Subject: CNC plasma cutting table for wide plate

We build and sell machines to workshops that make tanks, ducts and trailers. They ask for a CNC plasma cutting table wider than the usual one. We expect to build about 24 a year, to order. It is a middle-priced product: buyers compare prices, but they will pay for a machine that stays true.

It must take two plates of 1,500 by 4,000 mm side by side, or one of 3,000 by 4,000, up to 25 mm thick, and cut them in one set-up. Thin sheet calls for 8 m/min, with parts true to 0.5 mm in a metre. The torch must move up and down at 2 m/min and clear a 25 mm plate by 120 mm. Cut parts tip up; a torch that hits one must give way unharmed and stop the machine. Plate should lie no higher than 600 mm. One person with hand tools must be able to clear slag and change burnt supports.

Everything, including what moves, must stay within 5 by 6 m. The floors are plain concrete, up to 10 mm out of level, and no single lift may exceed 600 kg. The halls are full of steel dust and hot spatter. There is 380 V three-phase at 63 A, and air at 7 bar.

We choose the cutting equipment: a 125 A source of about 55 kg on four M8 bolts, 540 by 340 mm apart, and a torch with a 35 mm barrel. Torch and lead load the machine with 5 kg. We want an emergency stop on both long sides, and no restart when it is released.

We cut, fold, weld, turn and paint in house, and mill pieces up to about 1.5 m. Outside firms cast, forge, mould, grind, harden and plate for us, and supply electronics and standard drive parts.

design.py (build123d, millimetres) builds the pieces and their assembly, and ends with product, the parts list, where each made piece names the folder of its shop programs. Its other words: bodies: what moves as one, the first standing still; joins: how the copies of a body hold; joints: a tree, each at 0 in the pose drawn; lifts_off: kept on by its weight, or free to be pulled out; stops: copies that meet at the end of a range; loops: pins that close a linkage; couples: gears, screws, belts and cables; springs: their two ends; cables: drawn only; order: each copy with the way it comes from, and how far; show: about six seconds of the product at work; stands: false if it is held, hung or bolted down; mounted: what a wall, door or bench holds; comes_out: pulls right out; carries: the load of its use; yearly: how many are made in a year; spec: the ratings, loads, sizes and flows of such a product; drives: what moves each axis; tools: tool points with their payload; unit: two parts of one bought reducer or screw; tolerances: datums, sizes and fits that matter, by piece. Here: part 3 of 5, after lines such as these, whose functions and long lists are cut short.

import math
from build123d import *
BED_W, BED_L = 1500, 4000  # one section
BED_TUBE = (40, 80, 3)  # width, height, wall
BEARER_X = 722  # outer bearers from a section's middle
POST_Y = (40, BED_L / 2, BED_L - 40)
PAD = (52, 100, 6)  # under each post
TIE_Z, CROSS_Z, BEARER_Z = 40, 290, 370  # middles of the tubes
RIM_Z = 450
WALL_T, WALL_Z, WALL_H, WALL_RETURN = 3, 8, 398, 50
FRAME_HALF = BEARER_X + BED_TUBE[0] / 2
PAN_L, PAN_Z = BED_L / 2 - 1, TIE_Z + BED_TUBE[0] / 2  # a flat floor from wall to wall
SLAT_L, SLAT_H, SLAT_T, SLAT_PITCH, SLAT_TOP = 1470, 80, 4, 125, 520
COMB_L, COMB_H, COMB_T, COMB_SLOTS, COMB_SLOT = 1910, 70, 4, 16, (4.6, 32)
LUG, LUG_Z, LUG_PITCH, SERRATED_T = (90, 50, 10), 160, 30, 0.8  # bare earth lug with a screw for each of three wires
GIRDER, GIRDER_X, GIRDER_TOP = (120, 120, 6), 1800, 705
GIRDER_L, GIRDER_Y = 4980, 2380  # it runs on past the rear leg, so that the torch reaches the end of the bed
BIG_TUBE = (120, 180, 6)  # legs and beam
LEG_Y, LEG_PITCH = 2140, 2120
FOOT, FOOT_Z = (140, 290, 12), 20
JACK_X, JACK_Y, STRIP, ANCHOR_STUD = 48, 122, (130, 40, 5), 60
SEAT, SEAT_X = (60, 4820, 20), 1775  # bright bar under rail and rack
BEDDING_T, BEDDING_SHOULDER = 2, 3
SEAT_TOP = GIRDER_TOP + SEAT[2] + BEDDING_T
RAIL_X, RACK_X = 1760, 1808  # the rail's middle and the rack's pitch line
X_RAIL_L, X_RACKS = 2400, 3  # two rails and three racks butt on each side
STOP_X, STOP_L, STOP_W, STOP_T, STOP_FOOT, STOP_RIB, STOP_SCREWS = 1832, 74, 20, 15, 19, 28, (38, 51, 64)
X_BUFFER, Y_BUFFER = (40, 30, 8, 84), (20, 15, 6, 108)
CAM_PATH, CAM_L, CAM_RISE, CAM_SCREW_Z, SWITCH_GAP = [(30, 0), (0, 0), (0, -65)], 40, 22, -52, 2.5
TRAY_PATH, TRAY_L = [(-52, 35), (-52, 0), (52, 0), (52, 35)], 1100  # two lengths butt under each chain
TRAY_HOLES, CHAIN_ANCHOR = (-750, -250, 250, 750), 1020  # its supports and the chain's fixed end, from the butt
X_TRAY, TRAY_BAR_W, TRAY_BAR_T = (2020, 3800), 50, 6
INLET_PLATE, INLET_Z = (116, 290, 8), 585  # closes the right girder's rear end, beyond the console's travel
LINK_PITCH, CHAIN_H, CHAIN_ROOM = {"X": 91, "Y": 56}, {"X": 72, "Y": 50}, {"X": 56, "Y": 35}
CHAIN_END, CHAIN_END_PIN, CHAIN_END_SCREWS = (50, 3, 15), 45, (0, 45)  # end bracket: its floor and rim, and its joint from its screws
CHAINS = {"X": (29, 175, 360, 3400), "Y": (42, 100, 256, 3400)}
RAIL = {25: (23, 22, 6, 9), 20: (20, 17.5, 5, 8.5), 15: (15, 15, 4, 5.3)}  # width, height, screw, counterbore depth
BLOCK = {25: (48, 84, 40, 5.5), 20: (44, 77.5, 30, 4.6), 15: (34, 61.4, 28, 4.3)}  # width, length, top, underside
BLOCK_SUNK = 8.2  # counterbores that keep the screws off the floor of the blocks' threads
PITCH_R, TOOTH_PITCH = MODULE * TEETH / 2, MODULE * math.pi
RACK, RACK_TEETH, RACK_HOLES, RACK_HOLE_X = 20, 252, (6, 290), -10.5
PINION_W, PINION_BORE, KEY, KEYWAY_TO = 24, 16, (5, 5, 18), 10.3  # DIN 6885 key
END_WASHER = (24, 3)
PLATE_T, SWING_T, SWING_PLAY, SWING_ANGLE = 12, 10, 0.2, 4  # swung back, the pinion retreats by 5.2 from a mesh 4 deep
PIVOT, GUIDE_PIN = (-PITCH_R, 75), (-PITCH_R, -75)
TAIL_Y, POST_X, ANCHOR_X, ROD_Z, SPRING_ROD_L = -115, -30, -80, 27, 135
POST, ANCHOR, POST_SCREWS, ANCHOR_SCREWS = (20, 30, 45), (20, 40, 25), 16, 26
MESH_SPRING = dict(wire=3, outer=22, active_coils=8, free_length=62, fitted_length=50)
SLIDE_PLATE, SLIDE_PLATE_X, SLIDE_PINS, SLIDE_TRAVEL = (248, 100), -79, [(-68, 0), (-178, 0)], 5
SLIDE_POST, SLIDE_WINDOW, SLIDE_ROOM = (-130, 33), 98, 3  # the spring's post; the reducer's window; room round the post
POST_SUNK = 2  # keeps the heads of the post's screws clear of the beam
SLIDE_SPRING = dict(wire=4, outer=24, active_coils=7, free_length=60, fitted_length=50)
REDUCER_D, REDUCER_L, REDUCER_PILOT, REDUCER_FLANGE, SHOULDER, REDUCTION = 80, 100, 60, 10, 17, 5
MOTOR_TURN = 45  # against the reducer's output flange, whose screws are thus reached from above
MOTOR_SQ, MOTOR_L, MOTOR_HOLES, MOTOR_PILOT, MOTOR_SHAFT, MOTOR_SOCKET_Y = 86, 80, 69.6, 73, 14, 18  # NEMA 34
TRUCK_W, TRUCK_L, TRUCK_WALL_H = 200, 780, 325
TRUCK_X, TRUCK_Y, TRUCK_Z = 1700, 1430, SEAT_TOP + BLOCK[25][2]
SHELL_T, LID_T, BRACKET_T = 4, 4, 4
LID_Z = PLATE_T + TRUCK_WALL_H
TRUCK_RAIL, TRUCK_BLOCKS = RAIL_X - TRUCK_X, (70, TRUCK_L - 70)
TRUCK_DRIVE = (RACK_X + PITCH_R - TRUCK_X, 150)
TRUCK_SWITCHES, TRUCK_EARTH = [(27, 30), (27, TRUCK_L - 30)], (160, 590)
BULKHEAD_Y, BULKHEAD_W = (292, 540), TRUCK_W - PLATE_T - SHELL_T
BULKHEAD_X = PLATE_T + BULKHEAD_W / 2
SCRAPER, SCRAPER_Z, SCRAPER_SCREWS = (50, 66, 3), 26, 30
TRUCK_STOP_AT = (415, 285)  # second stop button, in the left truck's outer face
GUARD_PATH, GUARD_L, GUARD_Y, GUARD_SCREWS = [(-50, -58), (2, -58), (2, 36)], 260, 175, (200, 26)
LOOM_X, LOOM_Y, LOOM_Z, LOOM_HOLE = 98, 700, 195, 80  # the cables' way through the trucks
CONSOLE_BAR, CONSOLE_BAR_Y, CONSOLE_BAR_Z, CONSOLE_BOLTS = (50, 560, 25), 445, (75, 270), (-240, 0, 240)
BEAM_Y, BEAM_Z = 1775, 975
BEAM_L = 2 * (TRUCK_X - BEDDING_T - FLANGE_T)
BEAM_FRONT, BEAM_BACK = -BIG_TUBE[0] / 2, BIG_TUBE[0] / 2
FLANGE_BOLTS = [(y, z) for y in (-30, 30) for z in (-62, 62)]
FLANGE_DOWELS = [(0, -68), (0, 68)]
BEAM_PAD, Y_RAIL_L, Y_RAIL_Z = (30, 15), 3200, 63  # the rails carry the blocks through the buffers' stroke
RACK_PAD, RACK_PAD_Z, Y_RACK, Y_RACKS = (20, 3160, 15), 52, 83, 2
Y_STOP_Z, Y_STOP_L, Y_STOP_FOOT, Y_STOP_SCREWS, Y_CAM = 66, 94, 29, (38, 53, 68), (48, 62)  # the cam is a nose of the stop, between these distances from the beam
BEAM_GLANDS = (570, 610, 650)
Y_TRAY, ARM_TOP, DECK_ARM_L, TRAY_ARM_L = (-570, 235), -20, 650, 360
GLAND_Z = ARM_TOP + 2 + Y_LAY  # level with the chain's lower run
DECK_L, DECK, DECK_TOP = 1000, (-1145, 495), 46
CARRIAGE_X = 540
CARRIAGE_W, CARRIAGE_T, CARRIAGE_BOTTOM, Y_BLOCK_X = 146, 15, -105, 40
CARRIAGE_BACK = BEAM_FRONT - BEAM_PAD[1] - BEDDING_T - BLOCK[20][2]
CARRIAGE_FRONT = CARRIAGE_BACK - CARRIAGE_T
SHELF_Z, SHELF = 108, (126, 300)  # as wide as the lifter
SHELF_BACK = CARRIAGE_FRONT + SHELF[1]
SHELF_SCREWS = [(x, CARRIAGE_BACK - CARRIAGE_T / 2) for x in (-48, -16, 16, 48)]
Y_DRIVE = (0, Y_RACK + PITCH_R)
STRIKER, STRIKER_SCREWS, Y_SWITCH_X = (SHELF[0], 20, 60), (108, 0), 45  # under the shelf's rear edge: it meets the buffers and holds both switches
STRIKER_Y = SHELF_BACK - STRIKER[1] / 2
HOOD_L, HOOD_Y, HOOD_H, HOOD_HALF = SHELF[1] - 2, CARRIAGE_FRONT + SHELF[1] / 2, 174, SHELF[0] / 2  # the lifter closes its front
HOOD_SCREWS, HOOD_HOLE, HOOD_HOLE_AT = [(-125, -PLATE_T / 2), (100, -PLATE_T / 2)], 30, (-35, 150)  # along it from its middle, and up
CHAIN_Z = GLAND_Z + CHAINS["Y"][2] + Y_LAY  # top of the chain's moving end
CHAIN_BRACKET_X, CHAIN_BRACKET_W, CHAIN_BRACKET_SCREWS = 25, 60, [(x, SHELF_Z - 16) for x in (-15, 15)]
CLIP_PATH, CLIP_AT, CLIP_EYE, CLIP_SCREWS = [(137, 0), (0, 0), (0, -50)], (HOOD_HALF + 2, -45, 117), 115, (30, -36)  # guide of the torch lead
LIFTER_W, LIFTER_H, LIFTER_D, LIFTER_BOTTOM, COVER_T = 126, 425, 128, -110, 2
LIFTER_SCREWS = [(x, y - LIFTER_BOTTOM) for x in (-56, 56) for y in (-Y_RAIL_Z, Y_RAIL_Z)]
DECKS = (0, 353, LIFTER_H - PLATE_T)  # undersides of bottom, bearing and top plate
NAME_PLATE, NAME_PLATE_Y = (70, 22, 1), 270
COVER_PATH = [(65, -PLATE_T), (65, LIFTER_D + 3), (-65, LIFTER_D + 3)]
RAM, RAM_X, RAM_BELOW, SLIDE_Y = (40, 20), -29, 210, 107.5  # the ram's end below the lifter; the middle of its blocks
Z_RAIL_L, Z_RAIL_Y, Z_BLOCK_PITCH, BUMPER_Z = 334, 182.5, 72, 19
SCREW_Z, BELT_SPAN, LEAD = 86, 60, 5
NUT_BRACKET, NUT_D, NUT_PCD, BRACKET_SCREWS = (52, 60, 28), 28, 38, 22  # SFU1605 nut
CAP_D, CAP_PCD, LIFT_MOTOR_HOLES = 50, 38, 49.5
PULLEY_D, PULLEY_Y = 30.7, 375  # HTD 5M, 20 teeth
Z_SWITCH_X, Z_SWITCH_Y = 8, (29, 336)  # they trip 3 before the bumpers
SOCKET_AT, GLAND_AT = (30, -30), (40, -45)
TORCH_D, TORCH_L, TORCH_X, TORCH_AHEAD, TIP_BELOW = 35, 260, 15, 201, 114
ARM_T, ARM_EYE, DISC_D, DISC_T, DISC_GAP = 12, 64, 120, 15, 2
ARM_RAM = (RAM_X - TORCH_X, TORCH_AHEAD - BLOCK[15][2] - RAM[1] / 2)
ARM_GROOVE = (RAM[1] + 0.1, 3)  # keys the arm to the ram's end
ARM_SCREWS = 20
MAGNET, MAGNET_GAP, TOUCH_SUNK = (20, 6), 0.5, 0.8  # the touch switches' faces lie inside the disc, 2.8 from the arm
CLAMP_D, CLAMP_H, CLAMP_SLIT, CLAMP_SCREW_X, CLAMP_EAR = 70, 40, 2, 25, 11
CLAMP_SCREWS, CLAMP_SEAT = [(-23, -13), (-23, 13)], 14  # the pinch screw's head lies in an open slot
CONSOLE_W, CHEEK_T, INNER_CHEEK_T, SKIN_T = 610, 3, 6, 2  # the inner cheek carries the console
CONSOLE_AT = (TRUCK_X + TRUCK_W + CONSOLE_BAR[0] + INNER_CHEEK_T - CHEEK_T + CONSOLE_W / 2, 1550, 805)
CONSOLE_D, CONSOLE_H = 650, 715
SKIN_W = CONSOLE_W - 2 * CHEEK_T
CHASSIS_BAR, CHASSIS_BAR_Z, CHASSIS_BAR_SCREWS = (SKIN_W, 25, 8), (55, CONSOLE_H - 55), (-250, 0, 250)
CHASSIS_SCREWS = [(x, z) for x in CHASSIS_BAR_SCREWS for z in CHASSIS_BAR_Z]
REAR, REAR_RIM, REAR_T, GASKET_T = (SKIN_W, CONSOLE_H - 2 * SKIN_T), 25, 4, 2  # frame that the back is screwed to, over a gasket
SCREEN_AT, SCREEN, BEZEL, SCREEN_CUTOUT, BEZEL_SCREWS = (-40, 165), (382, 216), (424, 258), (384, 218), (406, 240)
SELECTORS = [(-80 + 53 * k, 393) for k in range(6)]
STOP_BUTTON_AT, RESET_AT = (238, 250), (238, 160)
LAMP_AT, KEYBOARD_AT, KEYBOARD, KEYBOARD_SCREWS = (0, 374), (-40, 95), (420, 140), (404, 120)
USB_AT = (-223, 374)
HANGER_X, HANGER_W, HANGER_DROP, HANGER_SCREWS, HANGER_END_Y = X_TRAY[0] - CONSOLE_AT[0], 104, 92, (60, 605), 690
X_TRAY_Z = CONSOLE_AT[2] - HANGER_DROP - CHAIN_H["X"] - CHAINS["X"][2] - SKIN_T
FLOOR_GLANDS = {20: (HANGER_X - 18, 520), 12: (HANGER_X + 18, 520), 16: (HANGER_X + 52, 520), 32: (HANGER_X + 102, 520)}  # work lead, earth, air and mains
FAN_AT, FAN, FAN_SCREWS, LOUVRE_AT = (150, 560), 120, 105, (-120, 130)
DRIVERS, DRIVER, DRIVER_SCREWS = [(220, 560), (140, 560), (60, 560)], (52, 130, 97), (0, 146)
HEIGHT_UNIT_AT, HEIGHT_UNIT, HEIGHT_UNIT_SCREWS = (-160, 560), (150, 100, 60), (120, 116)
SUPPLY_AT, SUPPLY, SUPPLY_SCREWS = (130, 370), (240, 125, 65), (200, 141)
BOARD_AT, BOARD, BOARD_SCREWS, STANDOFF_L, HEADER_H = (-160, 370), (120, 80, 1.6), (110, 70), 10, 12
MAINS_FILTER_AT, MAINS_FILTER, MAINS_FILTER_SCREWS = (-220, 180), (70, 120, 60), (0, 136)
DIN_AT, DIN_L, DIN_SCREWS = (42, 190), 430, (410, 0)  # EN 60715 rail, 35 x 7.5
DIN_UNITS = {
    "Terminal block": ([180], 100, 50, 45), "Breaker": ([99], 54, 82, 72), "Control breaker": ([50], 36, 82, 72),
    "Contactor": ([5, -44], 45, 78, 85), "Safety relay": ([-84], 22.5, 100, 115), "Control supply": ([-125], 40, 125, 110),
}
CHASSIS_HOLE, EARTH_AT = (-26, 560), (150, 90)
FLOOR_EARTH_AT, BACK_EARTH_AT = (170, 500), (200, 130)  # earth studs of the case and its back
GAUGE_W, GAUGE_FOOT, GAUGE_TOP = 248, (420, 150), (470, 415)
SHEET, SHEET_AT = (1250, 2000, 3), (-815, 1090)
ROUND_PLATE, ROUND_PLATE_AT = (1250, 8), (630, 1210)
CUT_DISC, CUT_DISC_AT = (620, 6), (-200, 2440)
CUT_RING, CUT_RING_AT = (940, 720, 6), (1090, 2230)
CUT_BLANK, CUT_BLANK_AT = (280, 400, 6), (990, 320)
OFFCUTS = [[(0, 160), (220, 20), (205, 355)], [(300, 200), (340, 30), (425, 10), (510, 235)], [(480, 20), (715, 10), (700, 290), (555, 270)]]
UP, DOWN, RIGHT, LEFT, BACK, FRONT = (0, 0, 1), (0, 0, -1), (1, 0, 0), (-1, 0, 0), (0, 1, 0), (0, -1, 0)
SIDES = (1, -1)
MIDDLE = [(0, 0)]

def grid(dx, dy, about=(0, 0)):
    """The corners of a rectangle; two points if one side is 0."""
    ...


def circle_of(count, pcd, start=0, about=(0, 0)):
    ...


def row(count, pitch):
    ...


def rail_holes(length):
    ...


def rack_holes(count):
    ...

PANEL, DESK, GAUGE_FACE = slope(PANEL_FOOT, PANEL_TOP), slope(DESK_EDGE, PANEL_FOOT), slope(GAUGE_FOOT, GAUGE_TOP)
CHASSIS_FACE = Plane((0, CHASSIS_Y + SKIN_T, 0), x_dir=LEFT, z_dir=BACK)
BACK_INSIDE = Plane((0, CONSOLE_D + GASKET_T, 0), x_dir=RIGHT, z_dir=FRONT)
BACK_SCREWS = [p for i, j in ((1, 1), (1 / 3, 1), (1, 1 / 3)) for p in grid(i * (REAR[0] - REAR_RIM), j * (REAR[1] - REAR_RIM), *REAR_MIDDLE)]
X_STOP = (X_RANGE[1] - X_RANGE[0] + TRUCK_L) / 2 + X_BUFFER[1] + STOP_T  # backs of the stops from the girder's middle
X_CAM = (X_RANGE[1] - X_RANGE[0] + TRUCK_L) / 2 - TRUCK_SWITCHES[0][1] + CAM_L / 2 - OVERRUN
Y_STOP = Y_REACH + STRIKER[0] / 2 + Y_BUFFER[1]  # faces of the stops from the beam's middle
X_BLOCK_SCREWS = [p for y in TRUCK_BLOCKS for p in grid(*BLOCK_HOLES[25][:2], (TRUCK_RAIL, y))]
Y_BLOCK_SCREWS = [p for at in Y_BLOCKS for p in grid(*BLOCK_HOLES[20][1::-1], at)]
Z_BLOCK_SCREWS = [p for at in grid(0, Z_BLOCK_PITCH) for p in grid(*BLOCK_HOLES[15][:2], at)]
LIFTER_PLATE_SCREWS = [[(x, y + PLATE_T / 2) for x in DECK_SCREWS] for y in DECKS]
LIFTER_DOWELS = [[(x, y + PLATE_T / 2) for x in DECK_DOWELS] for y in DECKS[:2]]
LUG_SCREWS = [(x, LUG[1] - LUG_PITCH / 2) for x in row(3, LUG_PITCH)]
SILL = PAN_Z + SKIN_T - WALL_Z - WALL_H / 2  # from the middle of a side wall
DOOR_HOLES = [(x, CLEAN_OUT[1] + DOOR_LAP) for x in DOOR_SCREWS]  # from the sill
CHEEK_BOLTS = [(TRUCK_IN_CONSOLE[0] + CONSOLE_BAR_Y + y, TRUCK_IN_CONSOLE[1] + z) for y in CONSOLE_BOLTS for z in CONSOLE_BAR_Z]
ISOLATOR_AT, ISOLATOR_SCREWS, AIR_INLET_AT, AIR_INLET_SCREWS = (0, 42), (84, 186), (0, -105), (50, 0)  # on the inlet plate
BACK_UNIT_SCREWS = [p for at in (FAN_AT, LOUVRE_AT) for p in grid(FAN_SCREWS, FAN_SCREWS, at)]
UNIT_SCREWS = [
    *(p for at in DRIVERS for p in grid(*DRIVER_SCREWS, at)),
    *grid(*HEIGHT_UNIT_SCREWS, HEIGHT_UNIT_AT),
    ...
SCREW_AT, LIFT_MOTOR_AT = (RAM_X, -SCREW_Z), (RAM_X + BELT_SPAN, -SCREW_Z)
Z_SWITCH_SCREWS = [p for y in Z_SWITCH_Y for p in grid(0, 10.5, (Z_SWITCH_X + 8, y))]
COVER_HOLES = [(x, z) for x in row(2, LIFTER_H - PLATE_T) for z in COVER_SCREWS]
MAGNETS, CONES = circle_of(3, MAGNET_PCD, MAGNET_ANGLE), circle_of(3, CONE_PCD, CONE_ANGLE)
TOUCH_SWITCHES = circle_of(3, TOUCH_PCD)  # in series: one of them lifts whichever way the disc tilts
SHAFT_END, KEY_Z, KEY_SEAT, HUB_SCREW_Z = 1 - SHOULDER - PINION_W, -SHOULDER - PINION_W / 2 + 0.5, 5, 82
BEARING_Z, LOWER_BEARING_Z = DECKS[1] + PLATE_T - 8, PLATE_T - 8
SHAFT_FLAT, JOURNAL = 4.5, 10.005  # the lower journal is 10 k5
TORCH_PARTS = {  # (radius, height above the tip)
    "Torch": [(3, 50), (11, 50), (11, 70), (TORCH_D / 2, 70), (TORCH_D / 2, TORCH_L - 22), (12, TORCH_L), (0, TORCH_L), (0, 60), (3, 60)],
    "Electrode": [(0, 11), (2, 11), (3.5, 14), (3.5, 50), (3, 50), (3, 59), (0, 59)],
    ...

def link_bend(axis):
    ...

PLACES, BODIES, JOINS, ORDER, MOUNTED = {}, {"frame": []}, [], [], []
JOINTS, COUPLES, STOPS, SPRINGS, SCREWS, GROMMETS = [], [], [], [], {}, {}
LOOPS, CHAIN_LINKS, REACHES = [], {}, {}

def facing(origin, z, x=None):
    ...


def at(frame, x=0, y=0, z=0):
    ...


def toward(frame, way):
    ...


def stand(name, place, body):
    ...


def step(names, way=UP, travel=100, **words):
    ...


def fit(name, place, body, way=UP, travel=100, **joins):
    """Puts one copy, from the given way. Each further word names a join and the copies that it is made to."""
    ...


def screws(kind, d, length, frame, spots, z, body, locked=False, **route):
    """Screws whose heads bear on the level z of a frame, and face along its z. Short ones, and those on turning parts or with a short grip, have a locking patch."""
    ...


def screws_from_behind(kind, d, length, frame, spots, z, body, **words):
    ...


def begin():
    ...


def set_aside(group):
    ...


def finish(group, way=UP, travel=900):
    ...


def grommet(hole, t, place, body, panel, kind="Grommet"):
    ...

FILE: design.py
def nuts(name, frame, spots, z, way, body):
    """Nuts that bear on the level z of a frame, and stand up or down from it."""
    names = [stand(name, frame * facing((x, y, z), way, RIGHT), body) for x, y in spots]
    step(names, toward(frame, way), 20)
    return names


def fit_sheet(name, place, body, clinched, way=UP, travel=100, **joins):
    """Puts a thin sheet whose clinch nuts are pressed in beforehand."""
    begin()
    sheet = fit(name, place, body, **joins)
    for where in clinched:
        JOINS.extend([nut, sheet, "press"] for nut in nuts("Clinch nut", *where, body))
    finish(sheet.lower() + " with nuts", way, travel)
    return sheet


def poured(name, place, body, onto):
    copy = stand(name, place, body)
    step([copy], in_place="poured")
    JOINS.append([copy, onto, "glue"])


def gantry_stop(place):
    fit("Gantry stop", place * Location(Plane.YZ.offset(-STOP_W / 2)), "frame")
    screws("Cap screw", 6, 25, place, [(0, y) for y in STOP_SCREWS], STOP_FOOT, "frame")
    return fit("Gantry buffer", place * facing((0, STOP_T, X_BUFFER[3]), BACK), "frame", toward(place, BACK), 20)


def end_stop(s):
    place = BEAM * facing((s * Y_STOP, BEAM_BACK, Y_STOP_Z), BACK, (s, 0, 0))
    fit("End stop", place * Location(Plane.XZ.offset(-STOP_W / 2)), "gantry", BACK, 40)
    screws("Cap screw", 6, 35, place, [(x, 0) for x in Y_STOP_SCREWS], Y_STOP_FOOT, "gantry")
    return fit("Buffer", place * facing((0, 0, Y_BUFFER[3]), LEFT), "gantry", (-s, 0, 0), 20)


def switch_cam(place, body):
    fit("Switch cam", place, body, toward(place, BACK), 30)
    screws_from_behind("Button screw", 5, 10, place * Location(Plane.XZ), grid(CAM_L / 2, 0, (0, CAM_SCREW_Z)), -BRACKET_T, body, path=[toward(place, (0, 50, 0)), [0, 0, 250]])


def chain_joint(axis, bracket):
    return bracket * Pos(-CHAIN_END_PIN, 0, CHAIN_H[axis] / 2)


def chain_end(place, body, axis, end="moving"):
    """place lies under the bracket's screws, with x away from the chain."""
    fit(f"{axis} chain {end} end", chain_joint(axis, place) * Rot(0, 0, 180 if end == "fixed" else 0), body, toward(place, UP), 40)
    screws("Button screw", 4, 8, place, grid(*CHAIN_END_SCREWS), CHAIN_END[1], body)
    return place


def chain_tray(place, body, axis):
    fit("Chain tray", place * Rot(0, 0, 180) * Pos(TRAY_L / 2, 0), body)
    fit_sheet("Chain tray", place * Pos(TRAY_L / 2, 0), body, [(place, grid(*CHAIN_END_SCREWS, (CHAIN_ANCHOR, 0)), 0, DOWN)])
    screws("Button screw", 5, 10, place, [(x, 0) for x in TRAY_HOLES], SKIN_T, body)
    return chain_end(place * Pos(CHAIN_ANCHOR, 0, SKIN_T), body, axis, "fixed")


def chain_bends(axis, reach):
    """The angle at each link's pins, with the moving end so far beyond the fixed one. The chain lies in its tray, turns up, and arches to its moving end."""
    (count, least, rise, arch), pitch = CHAINS[axis], LINK_PITCH[axis]
    free = max((count * pitch - math.pi * rise / 2 - reach) / 2 - pitch, 0)
    r = max(1.02 * least, (rise - free**2 / arch / 2) / 2)  # the cables keep the bend just off its stops, and it opens as the upper run gets short
    lean = math.acos(1 - (rise - 2 * r) / (arch - r))
    bow = r * (math.pi - lean)
    crown = bow + arch * lean

    def track(s):
        if s < bow:
            turn = max(s, 0) / r
            return complex(min(s, 0) + r * math.sin(turn), r - r * math.cos(turn))
        turn = max(crown - s, 0) / arch
        return complex((r - arch) * math.sin(lean) + arch * math.sin(turn) - max(s - crown, 0), rise - arch + arch * math.cos(turn))

    lying = count * pitch / 2
    for _ in range(8):
        s, pins = -lying, [track(-lying)]
        for _ in range(count):
            for _ in range(6):
                s += pitch - abs(track(s) - pins[-1])
            pins.append(track(s))
        lying += (reach - (pins[-1] - pins[0]).real) / 2
    headings = [math.degrees(math.atan2(abs((b - a).imag), (b - a).real)) for a, b in zip(pins, pins[1:])]
    return [after - before for before, after in zip([0, *headings], headings)]


def drag_chain(axis, fixed, moving, base, carrier):
    """Each link's cheeks are sprung open over the pins of the next."""
    place, before = chain_joint(axis, fixed) * Rot(0, 0, 180), base
    pin, REACHES[axis] = toward(place, FRONT), (place.inverse() * chain_joint(axis, moving)).position.X
    for n, bend in enumerate(chain_bends(axis, REACHES[axis]), 1):
        place, body = place * Rot(0, -bend, 0), f"{axis} chain link {n}"
        step([stand(f"{axis} chain link", place, body)], in_place="opened")
        JOINTS.append({"name": body, "type": "hinge", "on": before, "moves": body, "at": at(place), "axis": pin, "range": [round(end - bend, 4) for end in (0, link_bend(axis))], "limp": True})
        CHAIN_LINKS.setdefault(axis, {})[body] = place
        place, before = place * Pos(LINK_PITCH[axis], 0), body
    LOOPS.append({"between": [before, carrier], "at": at(place), "axis": pin})


def wire_end(lug, d):
    """Where a wire leaves its lug, and a point ahead of it."""
    return [at(lug, 0, reach * d, d / 2) for reach in (3.6, 12)]


def earth_point(place, turns, body="frame", sheet=False):
    """A serrated washer and one lug for each wire: under an M8 screw in plate, on an M6 stud in sheet."""
    d = 6 if sheet else 8
    if sheet:
        screws_from_behind("Button screw", d, 16, place, MIDDLE, -SKIN_T, body)
    fit(f"Serrated lock washer M{d}", place, body, toward(place, UP), 20)
    lugs = [place * Pos(0, 0, SERRATED_T + 2 * n) * Rot(0, 0, turn) for n, turn in enumerate(turns)]
    for lug in lugs:
        fit(f"Cable lug M{d}", lug, body, toward(place, UP), 20)
    if sheet:
        nuts("Lock nut M6", lugs[-1], MIDDLE, 2, UP, body)
    else:
        screws("Cap screw", d, 16, lugs[-1], MIDDLE, 2, body)
    return [wire_end(lug, d) for lug in lugs]


def bond(lug, way):
    """A wire that leaves to the left (-1), the rear (0) or the right (1). Its lug lies flat on the bare bar, with the lock washer outside the current's way."""
    place = lug * Pos(*LUG_SCREWS[1 + way], LUG[2]) * Rot(0, 0, -70 * way)
    fit("Cable lug M8", place, "frame", UP, 20)
    fit("Serrated lock washer M8", place * Pos(0, 0, 2), "frame", UP, 20)
    screws("Cap screw", 8, 25, place, MIDDLE, 2 + SERRATED_T, "frame")
    return wire_end(place, 8)


EARTHS, X_BLOCKS, X_BUFFERS, X_RACK_COPIES, SLATS = {}, {}, {}, {}, {}
INLET = facing((GIRDER_X, GIRDER_Y + GIRDER_L / 2, INLET_Z), BACK, LEFT)


def rail_frame(s, label):
    side = Pos(0, GIRDER_Y) * Rot(0, 0, 90 - 90 * s)
    feet = [Pos(s * GIRDER_X, LEG_Y + y) for y in row(3, LEG_PITCH)]
    anchors = [foot * Pos(x, y) for foot in feet for x, y in grid(0, 2 * JACK_Y)]
    jacks = [foot * Pos(x, y) for foot in feet for x, y in grid(2 * JACK_X, 2 * JACK_Y)]
    for name in ("Floor anchor", "Levelling strip"):
        MOUNTED.extend(stand(name, place, "frame") for place in anchors)
        step(MOUNTED[-len(anchors):])
    begin()  # MIG fillet welds; the seat is stitched
    girder = fit("Girder", side * Pos(GIRDER_X, 0, GIRDER_TOP), "frame")
    seat = fit("Rail seat", side * Pos(SEAT_X, 0, GIRDER_TOP), "frame", weld=[girder])
    for end in [FRONT] if s > 0 else [FRONT, BACK]:
        fit("Girder cap", facing((s * GIRDER_X, GIRDER_Y + end[1] * GIRDER_L / 2, GIRDER_TOP - GIRDER[1] / 2), end, RIGHT), "frame", end, weld=[girder])
    legs = [fit("Leg", foot * Pos(0, 0, FOOT_Z + FOOT[2]), "frame", DOWN, weld=[girder]) for foot in feet]
    for foot, leg in zip(feet, legs):
        fit("Foot plate", foot * Pos(0, 0, FOOT_Z), "frame", DOWN, weld=[leg])
    lug = Pos(s * GIRDER_X, LEG_Y + LEG_PITCH + BIG_TUBE[1] / 2, LUG_Z)
    fit("Earth lug", lug, "frame", BACK, weld=[legs[2]])
    if s > 0:
        fit("Inlet plate", INLET, "frame", BACK, weld=[girder])
        for y in TRAY_HOLES:
            fit("Tray bar", Pos(X_TRAY[0], X_TRAY[1] + y, X_TRAY_Z) * Rot(0, 0, -90), "frame", RIGHT, weld=[girder])
    finish(label + " rail frame")
    step([stand("Nut M12", place * Pos(0, 0, FOOT_Z + FOOT[2]), "frame") for place in anchors + jacks], travel=50)
    screws("Hex bolt", 12, 50, Pos(), [at(place)[:2] for place in jacks], STRIP[2] + 50, "frame")
    poured("X rail bedding", side * Pos(SEAT_X, 0, SEAT_TOP - BEDDING_T), "frame", seat)
    for y in row(2, X_RAIL_L):
        fit("X rail", side * Pos(RAIL_X, y, SEAT_TOP), "frame")
    screws("Cap screw", 6, 25, side, [(RAIL_X, y) for y in rail_holes(2 * X_RAIL_L)], SEAT_TOP + RAIL[25][1] - RAIL[25][3], "frame")
    X_RACK_COPIES[s] = fit("X rack", side * Pos(RACK_X, 0, SEAT_TOP), "frame")
    screws("Cap screw", 5, 25, side, [(RACK_X + RACK_HOLE_X, y) for y in rack_holes(X_RACKS)], SEAT_TOP + RACK - 7, "frame")
    X_BLOCKS[s] = [fit("X block", Pos(s * RAIL_X, TRUCK_Y + y, SEAT_TOP), "gantry", FRONT, TRUCK_Y + y + 200) for y in TRUCK_BLOCKS[::-1]]
    for end in SIDES:
        X_BUFFERS[s, end] = gantry_stop(Pos(s * STOP_X, GIRDER_Y + end * X_STOP, GIRDER_TOP) * Rot(0, 0, 90 + 90 * end))
        switch_cam(side * Pos(GIRDER_X - GIRDER[0] / 2, end * X_CAM, GIRDER_TOP + CAM_RISE) * Rot(0, 0, 90), "frame")
    EARTHS[2 * s] = [bond(lug, way) for way in ((-1, 1) if s > 0 else (1,))]


def bed_section(s, label):
    bed = Pos(s * BED_W / 2, 0)
    lines = (-BEARER_X, 0, BEARER_X)
    begin()  # MIG fillet welds; the sheets are stitched
    ends, posts = [bed * Pos(0, n * BED_L) * Rot(0, 0, 180 * n) for n in range(2)], {}
    ties = [stand("Bed cross tube", bed * Pos(0, y, TIE_Z) * Rot(90, 0, 0), "frame") for y in POST_Y]
    step(ties)
    pans = [fit("Slag pan", end * Pos(0, 0, PAN_Z), "frame", weld=ties[n : n + 2]) for n, end in enumerate(ends)]
    for y, tie in zip(POST_Y, ties):
        for k in SIDES:
            posts[k, y] = fit("Bed post", bed * Pos(k * BEARER_X, y, PAD[2]), "frame", (k, 0, 0), weld=[tie])
            MOUNTED.append(fit("Bed pad", bed * Pos(k * BEARER_X, y), "frame", DOWN, weld=[posts[k, y]]))
    crosses = [fit("Bed cross tube", bed * Pos(0, y, CROSS_Z), "frame", FRONT, weld=[posts[k, y] for k in SIDES]) for y in POST_Y]
    spine = fit("Bed bearer", bed * Pos(0, BED_L / 2, BEARER_Z), "frame", weld=crosses)
    left, right = (fit("Bed bearer", bed * Pos(k * BEARER_X, BED_L / 2, BEARER_Z), "frame", weld=[posts[k, y] for y in POST_Y]) for k in (-1, 1))
    bearers = [left, spine, right]
    halves = (BED_L / 4, 3 * BED_L / 4)
    combs = [[fit("Comb", bed * facing((x - COMB_T / 2, y, BEARER_Z + BED_TUBE[1] / 2), RIGHT, BACK), "frame", weld=[bearer]) for x, bearer in zip(lines, bearers)] for y in halves]
    for n, (end, way) in enumerate(zip(ends, (FRONT, BACK))):
        fit("Bed rim", end * Pos(0, BED_TUBE[0] / 2, RIM_Z), "frame", weld=bearers)
        wall = fit("Bed end wall", end * facing((0, 0, WALL_Z + WALL_H / 2), BACK, UP), "frame", way, weld=[posts[k, POST_Y[2 * n]] for k in SIDES])
    sills = []
    for n, y in enumerate(halves):
        for k, name in ((-s, "Bed inner wall"), (s, "Bed side wall")):
            place = bed * facing((k * FRAME_HALF, y + (0.5 - n) * WALL_RETURN, WALL_Z + WALL_H / 2), (k, 0, 0), (0, k, 0))
            fit(name, place, "frame", (k, 0, 0), weld=[pans[n], *(posts[k, p] for p in POST_Y[n : n + 2])])
        sills.append(place * Pos(0, SILL, WALL_T))
    lug = bed * Pos(0, BED_L + WALL_T, LUG_Z)
    fit("Earth lug", lug, "frame", BACK, weld=[wall])
    finish(label + " bed section")
    for sill in sills:
        fit("Slag door", sill * Rot(-90, 0, 0), "frame", (s, 0, 0), 30)
        screws("Button screw", 5, 10, sill, DOOR_HOLES, SKIN_T, "frame")
    for middle, three in zip(halves, combs):
        names = {middle + y: stand("Slat", bed * facing((0, middle + y + SLAT_T / 2, SLAT_TOP - SLAT_H), FRONT, RIGHT), "frame") for y in row(COMB_SLOTS, SLAT_PITCH)}
        JOINS.extend([slat, comb, "rests"] for slat in names.values() for comb in three)
        SLATS.setdefault(s, {}).update(names)
        step(names.values())
    EARTHS[s] = [bond(lug, way) for way in ((-1, 1, 0) if s > 0 else (-1, 1))]


LABELS = {1: "right", -1: "left"}
for s in SIDES:
    rail_frame(s, LABELS[s])
X_CHAIN_START = chain_tray(Pos(*X_TRAY, X_TRAY_Z) * Rot(0, 0, -90), "frame", "X")
for name, spot, spacing in (("Mains isolator", ISOLATOR_AT, ISOLATOR_SCREWS), ("Air inlet valve", AIR_INLET_AT, AIR_INLET_SCREWS)):
    fit(name, INLET * Pos(*spot, INLET_PLATE[2]), "frame", BACK)
    screws("Button screw", 4, 8, INLET, grid(*spacing, spot), INLET_PLATE[2] + 3, "frame")
for s in SIDES:
    bed_section(s, LABELS[s])

# Work on the bed: name, place, the sections that it lies on, its near and its far edge
WORK = [
    ("Sheet", SHEET_AT, (-1,), -SHEET[1] / 2, SHEET[1] / 2),
    ("Round plate", ROUND_PLATE_AT, (1,), -ROUND_PLATE[0] / 2, ROUND_PLATE[0] / 2),
    ("Cut disc", CUT_DISC_AT, (-1,), -CUT_DISC[0] / 2, CUT_DISC[0] / 2),
    ("Cut ring", CUT_RING_AT, (1,), -CUT_RING[0] / 2, CUT_RING[0] / 2),
    ("Cut blank", CUT_BLANK_AT, (1,), -CUT_BLANK[1] / 2, CUT_BLANK[1] / 2),
    *((f"Offcut {letter}", (0, 0), (1,), min(y for x, y in corners), max(y for x, y in corners)) for letter, corners in zip("ABC", OFFCUTS)),
]
for name, spot, sections, near, far in WORK:
    fit(name, Pos(*spot, SLAT_TOP), "frame", rests=[slat for s in sections for y, slat in SLATS[s].items() if near + 5 < y - spot[1] < far - 5])

DRIVE_UNITS = {}

def drive_unit(label, frame, hand, carrier, seat, axis, way, rack, rack_middle, socket):
    """Stepper, reducer and pinion on a sprung plate, which swings under a truck and slides under the carriage.
    hand is -1 where the plate is turned over; way is that of the axis; socket is the angle at which the motor's lead leaves."""
    slides = carrier == "carriage"
    swing, pinion, rotor = (f"{label} {part}" for part in ("slide" if slides else "swing", "pinion", "rotor"))
    pins, (post_x, tail) = (SLIDE_PINS, SLIDE_POST) if slides else ((PIVOT, GUIDE_PIN), (POST_X, hand * TAIL_Y))
    anchor_x = post_x + ANCHOR_X - POST_X
    along, out = Vector(toward(frame, BACK)), toward(frame, RIGHT)
    face = frame * Pos(0, 0, -SWING_PLAY)
    spun = face * Rot(0, 0, math.degrees((frame.position - Vector(rack_middle)).dot(along) / PITCH_R))
    fit("Slide plate" if slides else "Swing plate", face * (Pos(0, 0, -SWING_T) if hand > 0 else Rot(180, 0, 0)), swing, DOWN, 20)  # greased
    step([stand("Pivot pin", frame * Pos(x, hand * y), carrier) for x, y in pins], DOWN, 45)
    step([stand("Lock nut M10", frame * Pos(x, y, PLATE_T), carrier) for x, y in pins], travel=30)

    def on_rod(x):
        return frame * facing((x, tail, ROD_Z), RIGHT, BACK)

    near, far = post_x - POST[0] / 2, post_x + POST[0] / 2
    end = far + (SLIDE_SPRING if slides else MESH_SPRING)["fitted_length"]
    begin()
    fit("Rod anchor", frame * Pos(anchor_x, tail, PLATE_T), carrier)
    fit("Spring rod", on_rod(anchor_x - ANCHOR[0] / 2 + SPRING_ROD_L), carrier, out, 30)
    fit("Nut M8", on_rod(anchor_x + ANCHOR[0] / 2), carrier, out, SPRING_ROD_L)
    fit("Lock nut M8", on_rod(near - 2) * Rot(180, 0, 0), carrier, out, SPRING_ROD_L)
    stop = fit("Spring washer", on_rod(near - 2), carrier, out, SPRING_ROD_L)
    post = fit("Spring post", face * Pos(post_x, tail), swing, out, SPRING_ROD_L)
    spring = fit("Slide spring" if slides else "Mesh spring", on_rod(far), carrier, out, SPRING_ROD_L)
    fit("Spring washer", on_rod(end), carrier, out, 30)
    fit("Lock nut M8", on_rod(end + 2), carrier, out, 30)
    finish(label + " tensioner", travel=400)
    screws("Cap screw", 6, 35, frame, grid(0, ANCHOR_SCREWS, (anchor_x, tail)), PLATE_T + ANCHOR[2], carrier)
    screws_from_behind("Cap screw", 6, 18, face, grid(0, POST_SCREWS, (post_x, tail)), -SWING_T + POST_SUNK * slides, swing)
    begin()
    case = face * Rot(0, 0, socket)
    shaft, sun = stand("Reducer output", spun, pinion), stand("Reducer input", case, rotor)
    step([stand("Reducer", case, swing), shaft, sun])
    motor = case * Pos(0, 0, REDUCER_L)
    pair = [stand("Stepper motor", motor, swing), stand("Stepper rotor", motor, rotor)]
    step(pair, travel=300)
    screws("Cap screw", 5, 20, motor, grid(MOTOR_HOLES, MOTOR_HOLES), 10, swing)
    fit("Set screw with nylon patch", case * facing((-MOTOR_SHAFT / 2 - 5, 0, HUB_SCREW_Z), LEFT), rotor, toward(case, LEFT), 50)
    fit("Key", spun * Pos(0, 0, KEY_Z), pinion, toward(spun, RIGHT), 10)
    under = -SHOULDER - PINION_W
    wheel = fit("Pinion", spun * Pos(0, 0, under), pinion, DOWN, 40)
    fit("Pinion washer", spun * Pos(0, 0, under - END_WASHER[1]), pinion, DOWN, 20)
    screws_from_behind("Cap screw", 5, 16, spun, MIDDLE, under - END_WASHER[1], pinion, locked=True)
    finish(label + " gear motor", travel=400)
    screws("Cap screw", 6, 18, face, grid(MOTOR_HOLES, MOTOR_HOLES), REDUCER_FLANGE, swing)
    kind, about, travel = ("slide", out, SLIDE_TRAVEL) if slides else ("hinge", [0, 0, hand], SWING_ANGLE)
    JOINTS.append({"name": swing, "type": kind, "on": carrier, "moves": swing, "at": at(face, pins[0][0], hand * pins[0][1], -SWING_T / 2), "axis": about, "range": [0, travel]})
    JOINTS.extend({"name": body, "type": "hinge", "on": swing, "moves": body, "at": at(face, z=z), "axis": UP} for body, z in ((pinion, 20), (rotor, REDUCER_L)))
    STOPS.extend([{"joint": swing, "at": 0, "between": [post, stop]}, {"joint": swing, "at": travel, "between": [post, seat]}])
    SPRINGS.append({"copy": spring, "from": [swing, at(on_rod(far))], "to": [carrier, at(on_rod(end))]})
    COUPLES.append({"follows": pinion, "drive": axis, "ratio": math.degrees(along.dot(Vector(way)) / PITCH_R), "between": [wheel, rack]})
    COUPLES.append({"follows": rotor, "drive": pinion, "ratio": REDUCTION, "between": [sun, shaft], "unit": True})
    DRIVE_UNITS[label] = (pair, [at(motor, MOTOR_SQ / 2 + reach, MOTOR_SOCKET_Y, MOTOR_L - 12) for reach in (30, 10)])


# Beam and trucks are built on trestles
BEAM = Pos(0, BEAM_Y, BEAM_Z)
ON_DECK = BEAM * Pos(*DECK, DECK_TOP)
begin()
beam = fit("Beam", BEAM, "gantry")  # MIG welds; those of the flanges are ground flush, and the pads are stitched
FLANGES = {s: fit("Beam flange", BEAM * facing((s * BEAM_L / 2, 0, 0), (s, 0, 0), (0, s, 0)), "gantry", (s, 0, 0), weld=[beam]) for s in SIDES}
Y_PADS = {z: BEAM * facing((0, BEAM_FRONT, z), FRONT, UP) for z in (-Y_RAIL_Z, Y_RAIL_Z)}
rail_pads = {z: fit("Rail pad", place, "gantry", FRONT, weld=[beam]) for z, place in Y_PADS.items()}
ACROSS = BEAM * Pos(0, 0, RACK_PAD_Z) * Rot(0, 0, 90)
fit("Rack pad", ACROSS * Pos(BEAM_BACK, 0), "gantry", BACK, weld=[beam])
arms = [fit(name, BEAM * Pos(Y_TRAY[0] + x, BEAM_BACK, ARM_TOP), "gantry", BACK, weld=[beam]) for name, x in zip(["Deck arm"] * 2 + ["Tray arm"] * 2, TRAY_HOLES)]
fit("Source deck", ON_DECK, "gantry", weld=arms[:2])
for z, pad in Y_PADS.items():
    poured("Y rail bedding", pad * Pos(0, 0, BEAM_PAD[1]), "gantry", rail_pads[z])
    place = pad * Pos(0, 0, BEAM_PAD[1] + BEDDING_T)
    fit("Y rail", place, "gantry", FRONT)
    screws("Cap screw", 5, 20, place, [(0, y) for y in rail_holes(Y_RAIL_L)], RAIL[20][1] - RAIL[20][3], "gantry")
    for x in (CARRIAGE_X - Y_BLOCK_X, CARRIAGE_X + Y_BLOCK_X):
        step([stand("Y block", place * Pos(0, -x), "carriage")], path=[[(Y_RAIL_L + BEAM_L) / 4 - x, 0, 0], [0, -150, 0]])
y_rack = fit("Y rack", ACROSS * Pos(Y_RACK, 0, RACK_PAD[2]), "gantry")
screws("Cap screw", 5, 20, ACROSS, [(Y_RACK + RACK_HOLE_X, y) for y in rack_holes(Y_RACKS)], RACK_PAD[2] + RACK - 7, "gantry")
Y_BUFFERS = {s: end_stop(s) for s in SIDES}
set_aside("beam")

SOLES, WALLS, SHELLS, X_SWITCH_PLUGS = {}, {}, {}, {}
X_SWITCH_REACH = TRUCK_Z + PLATE_T - GIRDER_TOP - CAM_RISE - SWITCH_GAP
Y_SWITCH_REACH = SHELF_BACK - BEAM_BACK - Y_CAM[1] - SWITCH_GAP
TOUCH_REACH = DISC_T - TOUCH_SUNK


def in_truck(s, x=0, y=0, z=0):
    return Pos(s * (TRUCK_X + x), TRUCK_Y + y, TRUCK_Z + z)


def truck_plate(s, z, t):
    return in_truck(s, z=z) if s > 0 else in_truck(s, z=z + t) * Rot(0, 180, 0)


def mirrored(s, spots):
    return [(s * x, y) for x, y in spots]


def truck(s, label):
    begin()  # MIG fillet welds
    sole = SOLES[s] = fit("Truck sole", truck_plate(s, 0, PLATE_T), "gantry")
    wall = WALLS[s] = fit("Truck wall", in_truck(s, PLATE_T * (s < 0)) * Location(Plane.YZ), "gantry", weld=[sole])
    bulkheads = [fit("Truck bulkhead", in_truck(s, BULKHEAD_X, y, PLATE_T), "gantry", (s, 0, 0), 250, weld=[sole, wall]) for y in BULKHEAD_Y]
    place = in_truck(s, 0, TRUCK_L * (s < 0), PLATE_T + TRUCK_WALL_H / 2) * facing((0, 0, 0), (0, s, 0), UP)
    SHELLS[s] = fit("Console truck shell" if s > 0 else "Truck shell", place, "gantry", (s, 0, 0), 250, weld=[sole, wall, *bulkheads])
    for z in CONSOLE_BAR_Z if s > 0 else ():
        fit("Console bar", in_truck(s, TRUCK_W + CONSOLE_BAR[0] / 2, CONSOLE_BAR_Y, z), "gantry", RIGHT, weld=[SHELLS[s]])
    drive_unit(label, in_truck(s, *TRUCK_DRIVE) * Rot(0, 0, 90 - 90 * s), -s, "gantry", sole, "X", BACK, X_RACK_COPIES[s], (0, GIRDER_Y, 0), 90 * s - MOTOR_TURN)
    step([stand("X limit switch", in_truck(s, x, y, PLATE_T), "gantry") for x, y in TRUCK_SWITCHES], travel=400)
    X_SWITCH_PLUGS[s] = [at(in_truck(s, x, y, PLATE_T + 72 - X_SWITCH_REACH)) for x, y in TRUCK_SWITCHES]
    finish(label + " truck")
    screws("Cap screw", 6, 18, in_truck(s), mirrored(s, X_BLOCK_SCREWS), PLATE_T, "gantry")


# Each truck is screwed to its own blocks first, so that the rails set span and lean. The beam is hung square between them on slack bolts,
# and the gaps at its flanges are filled with epoxy. Once that has set, the bolts are tightened and the dowels' holes are reamed.
for s in SIDES:
    truck(s, LABELS[s])
step(["@beam"], UP, 500)
for s in SIDES:
    flange = BEAM * facing((s * TRUCK_X, 0, 0), (s, 0, 0), (0, s, 0))
    poured("Flange bedding", flange * Pos(0, 0, -BEDDING_T), "gantry", FLANGES[s])
    screws("Cap screw", 12, 30, flange, FLANGE_BOLTS, PLATE_T, "gantry")
    for spot in FLANGE_DOWELS:
        fit("Dowel", flange * Pos(*spot, -PLATE_T), "gantry", (s, 0, 0), 30, press=[FLANGES[s]])  # m6 in H7, drawn at the nominal size
    skirt = in_truck(s, TRUCK_W, GUARD_Y) * Rot(0, 0, -90 * s)
    begin()  # stitch welds on the inside
    guard = fit("Pinion guard", skirt, "gantry")
    for x in (-GUARD_L / 2, GUARD_L / 2 - SKIN_T):
        fit("Pinion guard end", skirt * Location(Plane.YZ.offset(x)), "gantry", weld=[guard])
    finish(LABELS[s] + " pinion guard", (s, 0, 0), 150)
    screws_from_behind("Button screw", 4, 8, skirt * Location(Plane.XZ), grid(GUARD_SCREWS[0], 0, (0, GUARD_SCREWS[1])), -SKIN_T, "gantry")
    grommet(LOOM_HOLE, PLATE_T, in_truck(s, 0, LOOM_Y, LOOM_Z) * facing((0, 0, 0), (s, 0, 0)), "gantry", WALLS[s], "Blind grommet" if s > 0 else "Grommet")
    for y, way in ((0, FRONT), (TRUCK_L, BACK)):
        place = in_truck(s, TRUCK_RAIL, y, SCRAPER_Z) * facing((0, 0, 0), way, (-way[1], 0, 0))
        fit("Rail scraper", place, "gantry", way, 20)
        screws("Button screw", 4, 8, place, grid(SCRAPER_SCREWS, 0), SCRAPER[2], "gantry")
GANTRY_EARTH = earth_point(in_truck(1, *TRUCK_EARTH, PLATE_T), (0,), "gantry")
step([stand("Gland M16", BEAM * facing((x, BEAM_BACK, GLAND_Z), BACK), "gantry") for x in BEAM_GLANDS], BACK, 30)
Y_CHAIN_START = chain_tray(BEAM * Pos(*Y_TRAY, ARM_TOP), "gantry", "Y")

# Carriage
CARRIAGE = BEAM * Pos(CARRIAGE_X, 0)
ON_SHELF = CARRIAGE * Pos(0, 0, SHELF_Z + PLATE_T)
place = CARRIAGE * Location(Plane.XZ.offset(-CARRIAGE_BACK))
fit("Carriage plate", place, "carriage", FRONT)
screws("Cap screw", 5, 12, place, Y_BLOCK_SCREWS, CARRIAGE_T - BLOCK_SUNK, "carriage")
begin()
shelf = fit("Carriage shelf", CARRIAGE * Pos(0, 0, SHELF_Z), "carriage")
drive_unit("cross", CARRIAGE * Pos(*Y_DRIVE, SHELF_Z) * Rot(0, 0, 90), 1, "carriage", shelf, "Y", RIGHT, y_rack, (0, 0, 0), MOTOR_TURN + 90)
striker = fit("Striker", CARRIAGE * Pos(0, STRIKER_Y, SHELF_Z), "carriage", DOWN)
screws("Cap screw", 6, 25, ON_SHELF, grid(*STRIKER_SCREWS, (0, STRIKER_Y)), 0, "carriage")
Y_SWITCHES = [CARRIAGE * facing((x, SHELF_BACK, Y_STOP_Z), BACK, RIGHT) for x in (-Y_SWITCH_X, Y_SWITCH_X)]
step([stand("Y limit switch", place, "carriage") for place in Y_SWITCHES], BACK)
place = CARRIAGE * Pos(CHAIN_BRACKET_X, 0)
begin()
fit("Chain bracket", place, "carriage")
Y_CHAIN_END = chain_end(place * facing((0, Y_TRAY[1], CHAIN_Z), DOWN, RIGHT), "carriage", "Y")
finish("chain bracket", BACK, 100)
screws_from_behind("Button screw", 6, 16, place * Location(Plane.XZ), CHAIN_BRACKET_SCREWS, -SHELF_BACK - BRACKET_T, "carriage", locked=True)
finish("cross drive", travel=300)
screws("Cap screw", 6, 25, ON_SHELF, SHELF_SCREWS, 0, "carriage")
COVER = ON_SHELF * Pos(0, HOOD_Y)
COVER_SIDE = COVER * Location(Plane.YZ)
LEAD_GUIDE = ON_SHELF * Pos(*CLIP_AT) * Rot(0, 0, -90)
GUIDE_SCREWS = (LEAD_GUIDE * Location(Plane.XZ), grid(CLIP_SCREWS[0], 0, (0, CLIP_SCREWS[1])))
begin()  # stitch welds, tacked over the shelf as a gauge
cover = fit_sheet("Drive cover", COVER * Rot(0, 0, 90), "carriage", [(*GUIDE_SCREWS, SKIN_T, UP)])
back = fit("Drive cover end", COVER * facing((0, HOOD_L / 2, 0), FRONT, RIGHT), "carriage", BACK, weld=[cover])
fit("Drive cover side", COVER_SIDE * Pos(0, 0, -HOOD_HALF - SKIN_T), "carriage", LEFT, weld=[cover, back])
finish("drive cover", travel=250)
screws("Button screw", 4, 8, COVER_SIDE, HOOD_SCREWS, HOOD_HALF + SKIN_T, "carriage")
screws_from_behind("Button screw", 4, 8, COVER_SIDE, HOOD_SCREWS, -HOOD_HALF - SKIN_T, "carriage")
COVER_PORT = COVER_SIDE * Pos(*HOOD_HOLE_AT, HOOD_HALF)
grommet(HOOD_HOLE, SKIN_T, COVER_PORT, "carriage", cover)
guide = fit("Lead guide", LEAD_GUIDE, "carriage", RIGHT)
screws_from_behind("Button screw", 4, 10, *GUIDE_SCREWS, -BRACKET_T, "carriage")
grommet(HOOD_HOLE, BRACKET_T, LEAD_GUIDE * Pos(0, CLIP_EYE, -BRACKET_T), "carriage", guide, "Slit grommet")

# Lifter
LIFTER = CARRIAGE * Pos(0, CARRIAGE_FRONT - PLATE_T, LIFTER_BOTTOM)
LIFTER_FACE = LIFTER * Location(Plane.XZ)
SPINDLE, LIFT_MOTOR = LIFTER * Pos(*SCREW_AT), LIFTER * Pos(*LIFT_MOTOR_AT)
SLIDE = LIFTER_FACE * Pos(RAM_X, SLIDE_Y, BLOCK[15][2])
BALL_NUT = SPINDLE * Pos(0, 0, SLIDE_Y - NUT_BRACKET[2] / 2)
begin()
fit("Lifter back", LIFTER_FACE, "carriage")
fit("Z rail", LIFTER_FACE * Pos(RAM_X, Z_RAIL_Y), "carriage", FRONT)
screws("Cap screw", 4, 16, LIFTER_FACE, [(RAM_X, Z_RAIL_Y + y) for y in rail_holes(Z_RAIL_L)], RAIL[15][1] - RAIL[15][3], "carriage")
step([stand("Z limit switch", LIFTER_FACE * Pos(Z_SWITCH_X, y), "carriage") for y in Z_SWITCH_Y], FRONT)
screws("Cap screw", 3, 20, LIFTER_FACE, Z_SWITCH_SCREWS, 14, "carriage")
begin()
fit("Ram", SLIDE, "ram")
fit("Nut bracket", BALL_NUT, "ram", FRONT)
screws_from_behind("Cap screw", 6, 25, SLIDE, grid(BRACKET_SCREWS, 0), 7, "ram")
step([stand("Z block", SLIDE * Pos(x, y, -BLOCK[15][2]), "ram") for x, y in grid(0, Z_BLOCK_PITCH)], BACK)
screws("Cap screw", 4, 16, SLIDE, Z_BLOCK_SCREWS, RAM[1] - BLOCK_SUNK, "ram")
step([stand("Ball nut", BALL_NUT, "ram"), stand("Ball screw", SPINDLE, "screw")], DOWN, 400)
screws_from_behind("Cap screw", 5, 20, BALL_NUT, circle_of(4, NUT_PCD, 45), -10, "ram")
finish("slide", travel=700)
for n, (plate, bearing, z, way) in enumerate((("Lifter bottom", "Lower bearing", LOWER_BEARING_Z, DOWN), ("Bearing plate", "Upper bearing", BEARING_Z, UP))):
    begin()
    seat = fit(plate, LIFTER * Pos(0, 0, DECKS[n]), "carriage")
    rings = [stand(bearing + " outer ring", SPINDLE * Pos(0, 0, z), "carriage"), stand(bearing + " inner ring", SPINDLE * Pos(0, 0, z), "screw")]
    step(rings, travel=30)
    fit("Bumper", LIFTER * facing((RAM_X, -BUMPER_Z, DECKS[n] + PLATE_T * (1 - n)), way), "carriage", (0, 0, -way[2]), 20, glue=[seat])
    finish(plate.lower(), way, 300)
    for spot in LIFTER_DOWELS[n]:
        fit("Lifter dowel", LIFTER_FACE * Pos(*spot, -PLATE_T), "carriage", BACK, 30, press=["Lifter back-1"])
    screws_from_behind("Cap screw", 5, 16, LIFTER_FACE, LIFTER_PLATE_SCREWS[n], 6 - PLATE_T, "carriage")
JOINS.append(["Lower bearing inner ring-1", "Ball screw-1", "press"])  # its outer ring floats; cap and nut clamp the upper bearing
ON_BEARING = DECKS[1] + PLATE_T
fit("Bearing cap", SPINDLE * Pos(0, 0, ON_BEARING), "carriage")
screws("Cap screw", 4, 12, SPINDLE, circle_of(3, CAP_PCD, 60), ON_BEARING + 3, "carriage")
fit("Bearing nut", SPINDLE * Pos(0, 0, ON_BEARING), "screw")
place = LIFT_MOTOR * Pos(0, 0, DECKS[1])
step([stand("Lift motor", place, "carriage"), stand("Lift motor shaft", place, "lift shaft")], path=[[0, 0, -50], [0, -150, 0]])
screws("Cap screw", 5, 20, LIFT_MOTOR, grid(LIFT_MOTOR_HOLES, LIFT_MOTOR_HOLES), ON_BEARING, "carriage")
PULLEY_SHAFTS = ((SPINDLE, "screw"), (LIFT_MOTOR, "lift shaft"))
begin()  # the belt is too short to pass a flange: it goes on with both pulleys in it, while the motor is loose in its slots
step([stand("Pulley", place * Pos(0, 0, PULLEY_Y), body) for place, body in PULLEY_SHAFTS])
step([stand("Belt", SPINDLE * Pos(BELT_SPAN / 2, 0, PULLEY_Y + 10), "carriage")], in_place="wound")  # an endless belt, laid round the loose pulleys
finish("belt with its pulleys")
for place, body in PULLEY_SHAFTS:
    fit("Set screw with nylon patch", place * facing((SHAFT_FLAT + 5, 0, PULLEY_Y + 4.5), RIGHT), body, RIGHT, 10)
fit("Lifter top", LIFTER * Pos(0, 0, DECKS[2]), "carriage")
screws_from_behind("Cap screw", 5, 16, LIFTER_FACE, LIFTER_PLATE_SCREWS[2], 6 - PLATE_T, "carriage")
fit("Lifter socket", LIFTER * Pos(*SOCKET_AT, LIFTER_H), "carriage")
fit("Gland M12", LIFTER * facing((*GLAND_AT, 0), DOWN), "carriage", DOWN)
finish("lifter", FRONT, 300)
screws("Cap screw", 6, 25, LIFTER_FACE, LIFTER_SCREWS, 0, "carriage")
cover = fit("Lifter cover", LIFTER * facing((0, 0, LIFTER_H / 2), FRONT, UP), "carriage", FRONT, 200)
fit("Name plate", LIFTER_FACE * Pos(0, NAME_PLATE_Y, COVER_PATH[1][1]), "carriage", FRONT, glue=[cover])
fit("Lifter side", LIFTER * facing((LIFTER_W / 2, 0, LIFTER_H / 2), RIGHT, UP), "carriage", RIGHT)
for s in SIDES:
    screws("Button screw", 4, 8, LIFTER * facing((0, 0, LIFTER_H / 2), (s, 0, 0), UP), [(x, s * z) for x, z in COVER_HOLES], LIFTER_W / 2 + COVER_T, "carriage")

# Holder and torch
HOLDER = LIFTER * Pos(TORCH_X, -TORCH_AHEAD, -RAM_BELOW - ARM_T + ARM_GROOVE[1])
ON_ARM, ON_DISC = HOLDER * Pos(0, 0, ARM_T), HOLDER * Pos(0, 0, ARM_T + DISC_GAP + DISC_T)
TIP = HOLDER * Pos(0, 0, -TIP_BELOW)
begin()
arm = fit("Holder arm", HOLDER, "ram")
for spot in CONES:
    fit("Seat cone", ON_ARM * Pos(*spot), "ram", press=[arm])
set_aside("holder arm")
step(["@holder arm"], path=[[0, 0, -10], [0, -300, 0]])
screws_from_behind("Cap screw", 8, 25, HOLDER, grid(ARM_SCREWS, 0, ARM_RAM), 0, "ram")
begin()
fit("Holder disc", ON_ARM * Pos(0, 0, DISC_GAP), "torch")
step([stand("Holder magnet", ON_ARM * Pos(*spot, MAGNET_GAP), "torch") for spot in MAGNETS], DOWN, 20)
screws("Cap screw", 4, 16, ON_DISC, MAGNETS, 0, "torch")
clamp = fit("Torch clamp", ON_DISC, "torch")
screws("Cap screw", 6, 35, ON_DISC, CLAMP_SCREWS, CLAMP_H - 15, "torch")
step([stand(name, TIP, "torch") for name in TORCH_PARTS], travel=250)
JOINS.append(["Torch-1", clamp, "clamp"])
screws("Cap screw", 6, 25, ON_DISC * Location(Plane.XZ), [(CLAMP_SCREW_X, CLAMP_H / 2)], CLAMP_EAR, "torch")
step([stand("Touch switch", ON_DISC * Pos(*spot), "torch") for spot in TOUCH_SWITCHES])
finish("torch with its disc", UP, 200)


def panel_unit(name, place, t=SKIN_T, thread=40):
    fit(name, place, "gantry", toward(place, UP), 70)
    fit("Ring nut", place * Pos(0, 0, -t - 5), "gantry", toward(place, DOWN), thread)


# Console
CONSOLE = Pos(*CONSOLE_AT)
ON_PANEL, ON_DESK, CHASSIS, IN_BACK = (CONSOLE * Location(plane) for plane in (PANEL, DESK, CHASSIS_FACE, BACK_INSIDE))
LAMP, USB = (CONSOLE * Pos(*spot, CONSOLE_H) for spot in (LAMP_AT, USB_AT))
TRUCK_STOP = in_truck(-1, TRUCK_W, *TRUCK_STOP_AT) * facing((0, 0, 0), LEFT)
panel_unit("Emergency stop button", TRUCK_STOP, SHELL_T)
begin()  # stitch welds on the inside; the seams are sealed before painting
cheek = fit("Console inner cheek", CONSOLE * Location(Plane.YZ.offset(-SKIN_W / 2 - INNER_CHEEK_T)), "gantry")
skins = [
    fit_sheet(name, CONSOLE, "gantry", [(face, spots, -SKIN_T, DOWN)], RIGHT, 700, weld=[cheek])
    for name, face, spots in (("Console desk", ON_DESK, grid(*KEYBOARD_SCREWS, KEYBOARD_AT)), ("Console panel", ON_PANEL, grid(*BEZEL_SCREWS, SCREEN_AT)))
]
bars = [fit("Chassis bar", CHASSIS * Pos(0, z, -SKIN_T - CHASSIS_BAR[2]), "gantry", RIGHT, 700, weld=[cheek]) for z in CHASSIS_BAR_Z]
rear_frame = fit("Console frame", IN_BACK * Pos(0, 0, GASKET_T), "gantry", BACK, weld=[cheek, *skins])
fit("Console cheek", CONSOLE * Location(Plane.YZ.offset(SKIN_W / 2)), "gantry", RIGHT, weld=[*skins, *bars, rear_frame])
finish("console case", RIGHT, 300)
screws("Cap screw", 10, 20, CONSOLE * Location(Plane.YZ), CHEEK_BOLTS, -SKIN_W / 2, "gantry")
grommet(LOOM_HOLE, SHELL_T, in_truck(1, TRUCK_W, LOOM_Y, LOOM_Z) * facing((0, 0, 0), LEFT), "gantry", SHELLS[1])
grommet(LOOM_HOLE, INNER_CHEEK_T, in_truck(1, TRUCK_W + CONSOLE_BAR[0], LOOM_Y, LOOM_Z) * facing((0, 0, 0), RIGHT, BACK), "gantry", cheek, "Membrane grommet")
place = ON_PANEL * Pos(*SCREEN_AT)
step([stand(name, place, "gantry") for name in ("Controller", "Screen")], toward(place, UP))
screws("Button screw", 4, 10, place, grid(*BEZEL_SCREWS), 4, "gantry")
fit("Keyboard", ON_DESK * Pos(*KEYBOARD_AT), "gantry", toward(ON_DESK, UP), 30)
screws("Button screw", 4, 10, ON_DESK, grid(*KEYBOARD_SCREWS, KEYBOARD_AT), 4, "gantry")
for name, spot in [*(("Selector switch", spot) for spot in SELECTORS), ("Emergency stop button", STOP_BUTTON_AT), ("Reset button", RESET_AT)]:
    panel_unit(name, ON_PANEL * Pos(*spot))
panel_unit("Signal lamp", LAMP)
panel_unit("USB socket", USB)
begin()
chassis = fit_sheet("Chassis plate", CONSOLE, "gantry", [(CHASSIS, UNIT_SCREWS, -SKIN_T, DOWN)])
for spot in grid(*BOARD_SCREWS, BOARD_AT):
    fit("Standoff", CHASSIS * Pos(*spot, -SKIN_T), "gantry", FRONT, 20, press=[chassis])
ON_BOARD = CHASSIS * Pos(*BOARD_AT, STANDOFF_L - SKIN_T)
fit("Relay board", ON_BOARD, "gantry", BACK)
screws("Cap screw", 3, 8, ON_BOARD, grid(*BOARD_SCREWS), BOARD[2], "gantry")
UNITS = [*(("Stepper driver", spot) for spot in DRIVERS), ("Height controller", HEIGHT_UNIT_AT), ("Drive supply", SUPPLY_AT), ("Mains filter", MAINS_FILTER_AT), ("DIN rail", DIN_AT)]
step([stand(name, CHASSIS * Pos(*spot), "gantry") for name, spot in UNITS], BACK)
screws("Button screw", 4, 8, CHASSIS, UNIT_SCREWS[:-2], 3, "gantry")
screws("Button screw", 4, 8, CHASSIS, UNIT_SCREWS[-2:], 1, "gantry")
for name, (places, *size) in reversed(DIN_UNITS.items()):
    for x in places[::-1]:  # each by its own spring clip, which also goes on from the front
        fit(name, CHASSIS * Pos(x, DIN_AT[1]), "gantry", LEFT, DIN_L + 100, clamp=["DIN rail-1"])
grommet(LOOM_HOLE, SKIN_T, CHASSIS * Pos(*CHASSIS_HOLE, -SKIN_T), "gantry", chassis)
CHASSIS_EARTH = earth_point(CHASSIS * Pos(*EARTH_AT), (70, -70), "gantry", sheet=True)
finish("chassis", BACK, 400)
screws("Button screw", 5, 10, CHASSIS, CHASSIS_SCREWS, 0, "gantry")
for d, spot in FLOOR_GLANDS.items():
    fit(f"Gland M{d}", CONSOLE * facing((*spot, 0), DOWN), "gantry", DOWN, 20)
    nuts(f"Gland nut M{d}", CONSOLE, [spot], SKIN_T, UP, "gantry")
HANGER, spots = CONSOLE * Pos(HANGER_X, 0), grid(HANGER_SCREWS[0], 0, (0, HANGER_SCREWS[1]))
fit("Chain hanger", HANGER, "gantry", DOWN)
screws_from_behind("Button screw", 6, 16, HANGER, spots, -BRACKET_T, "gantry")
nuts("Lock nut M6", HANGER, spots, SKIN_T, UP, "gantry")
X_CHAIN_END_AT = chain_end(HANGER * facing((0, HANGER_END_Y, -HANGER_DROP), DOWN, FRONT), "gantry", "X")
CASE_EARTH = earth_point(CONSOLE * Pos(*FLOOR_EARTH_AT, SKIN_T), (70, -70), "gantry", sheet=True)
fit("Console gasket", IN_BACK, "gantry", BACK, glue=[rear_frame])
begin()
fit("Console back", IN_BACK, "gantry")
BACK_EARTH = earth_point(IN_BACK * Pos(*BACK_EARTH_AT), (180,), "gantry", sheet=True)
fit("Intake filter", IN_BACK * Pos(*LOUVRE_AT), "gantry", FRONT)
fit("Fan", IN_BACK * Pos(*FAN_AT), "gantry", FRONT)
screws_from_behind("Button screw", 4, 8, IN_BACK, BACK_UNIT_SCREWS, -SKIN_T, "gantry")
finish("console back", BACK, 100)
screws_from_behind("Button screw", 4, 10, IN_BACK, BACK_SCREWS, -SKIN_T, "gantry")

# Truck lids and gauge panel
ON_LID = in_truck(1, z=LID_Z + LID_T)
GAUGE_BOX = ON_LID * Pos(GAUGE_W / 2, 0)
ON_GAUGE_FACE = GAUGE_BOX * Location(GAUGE_FACE)
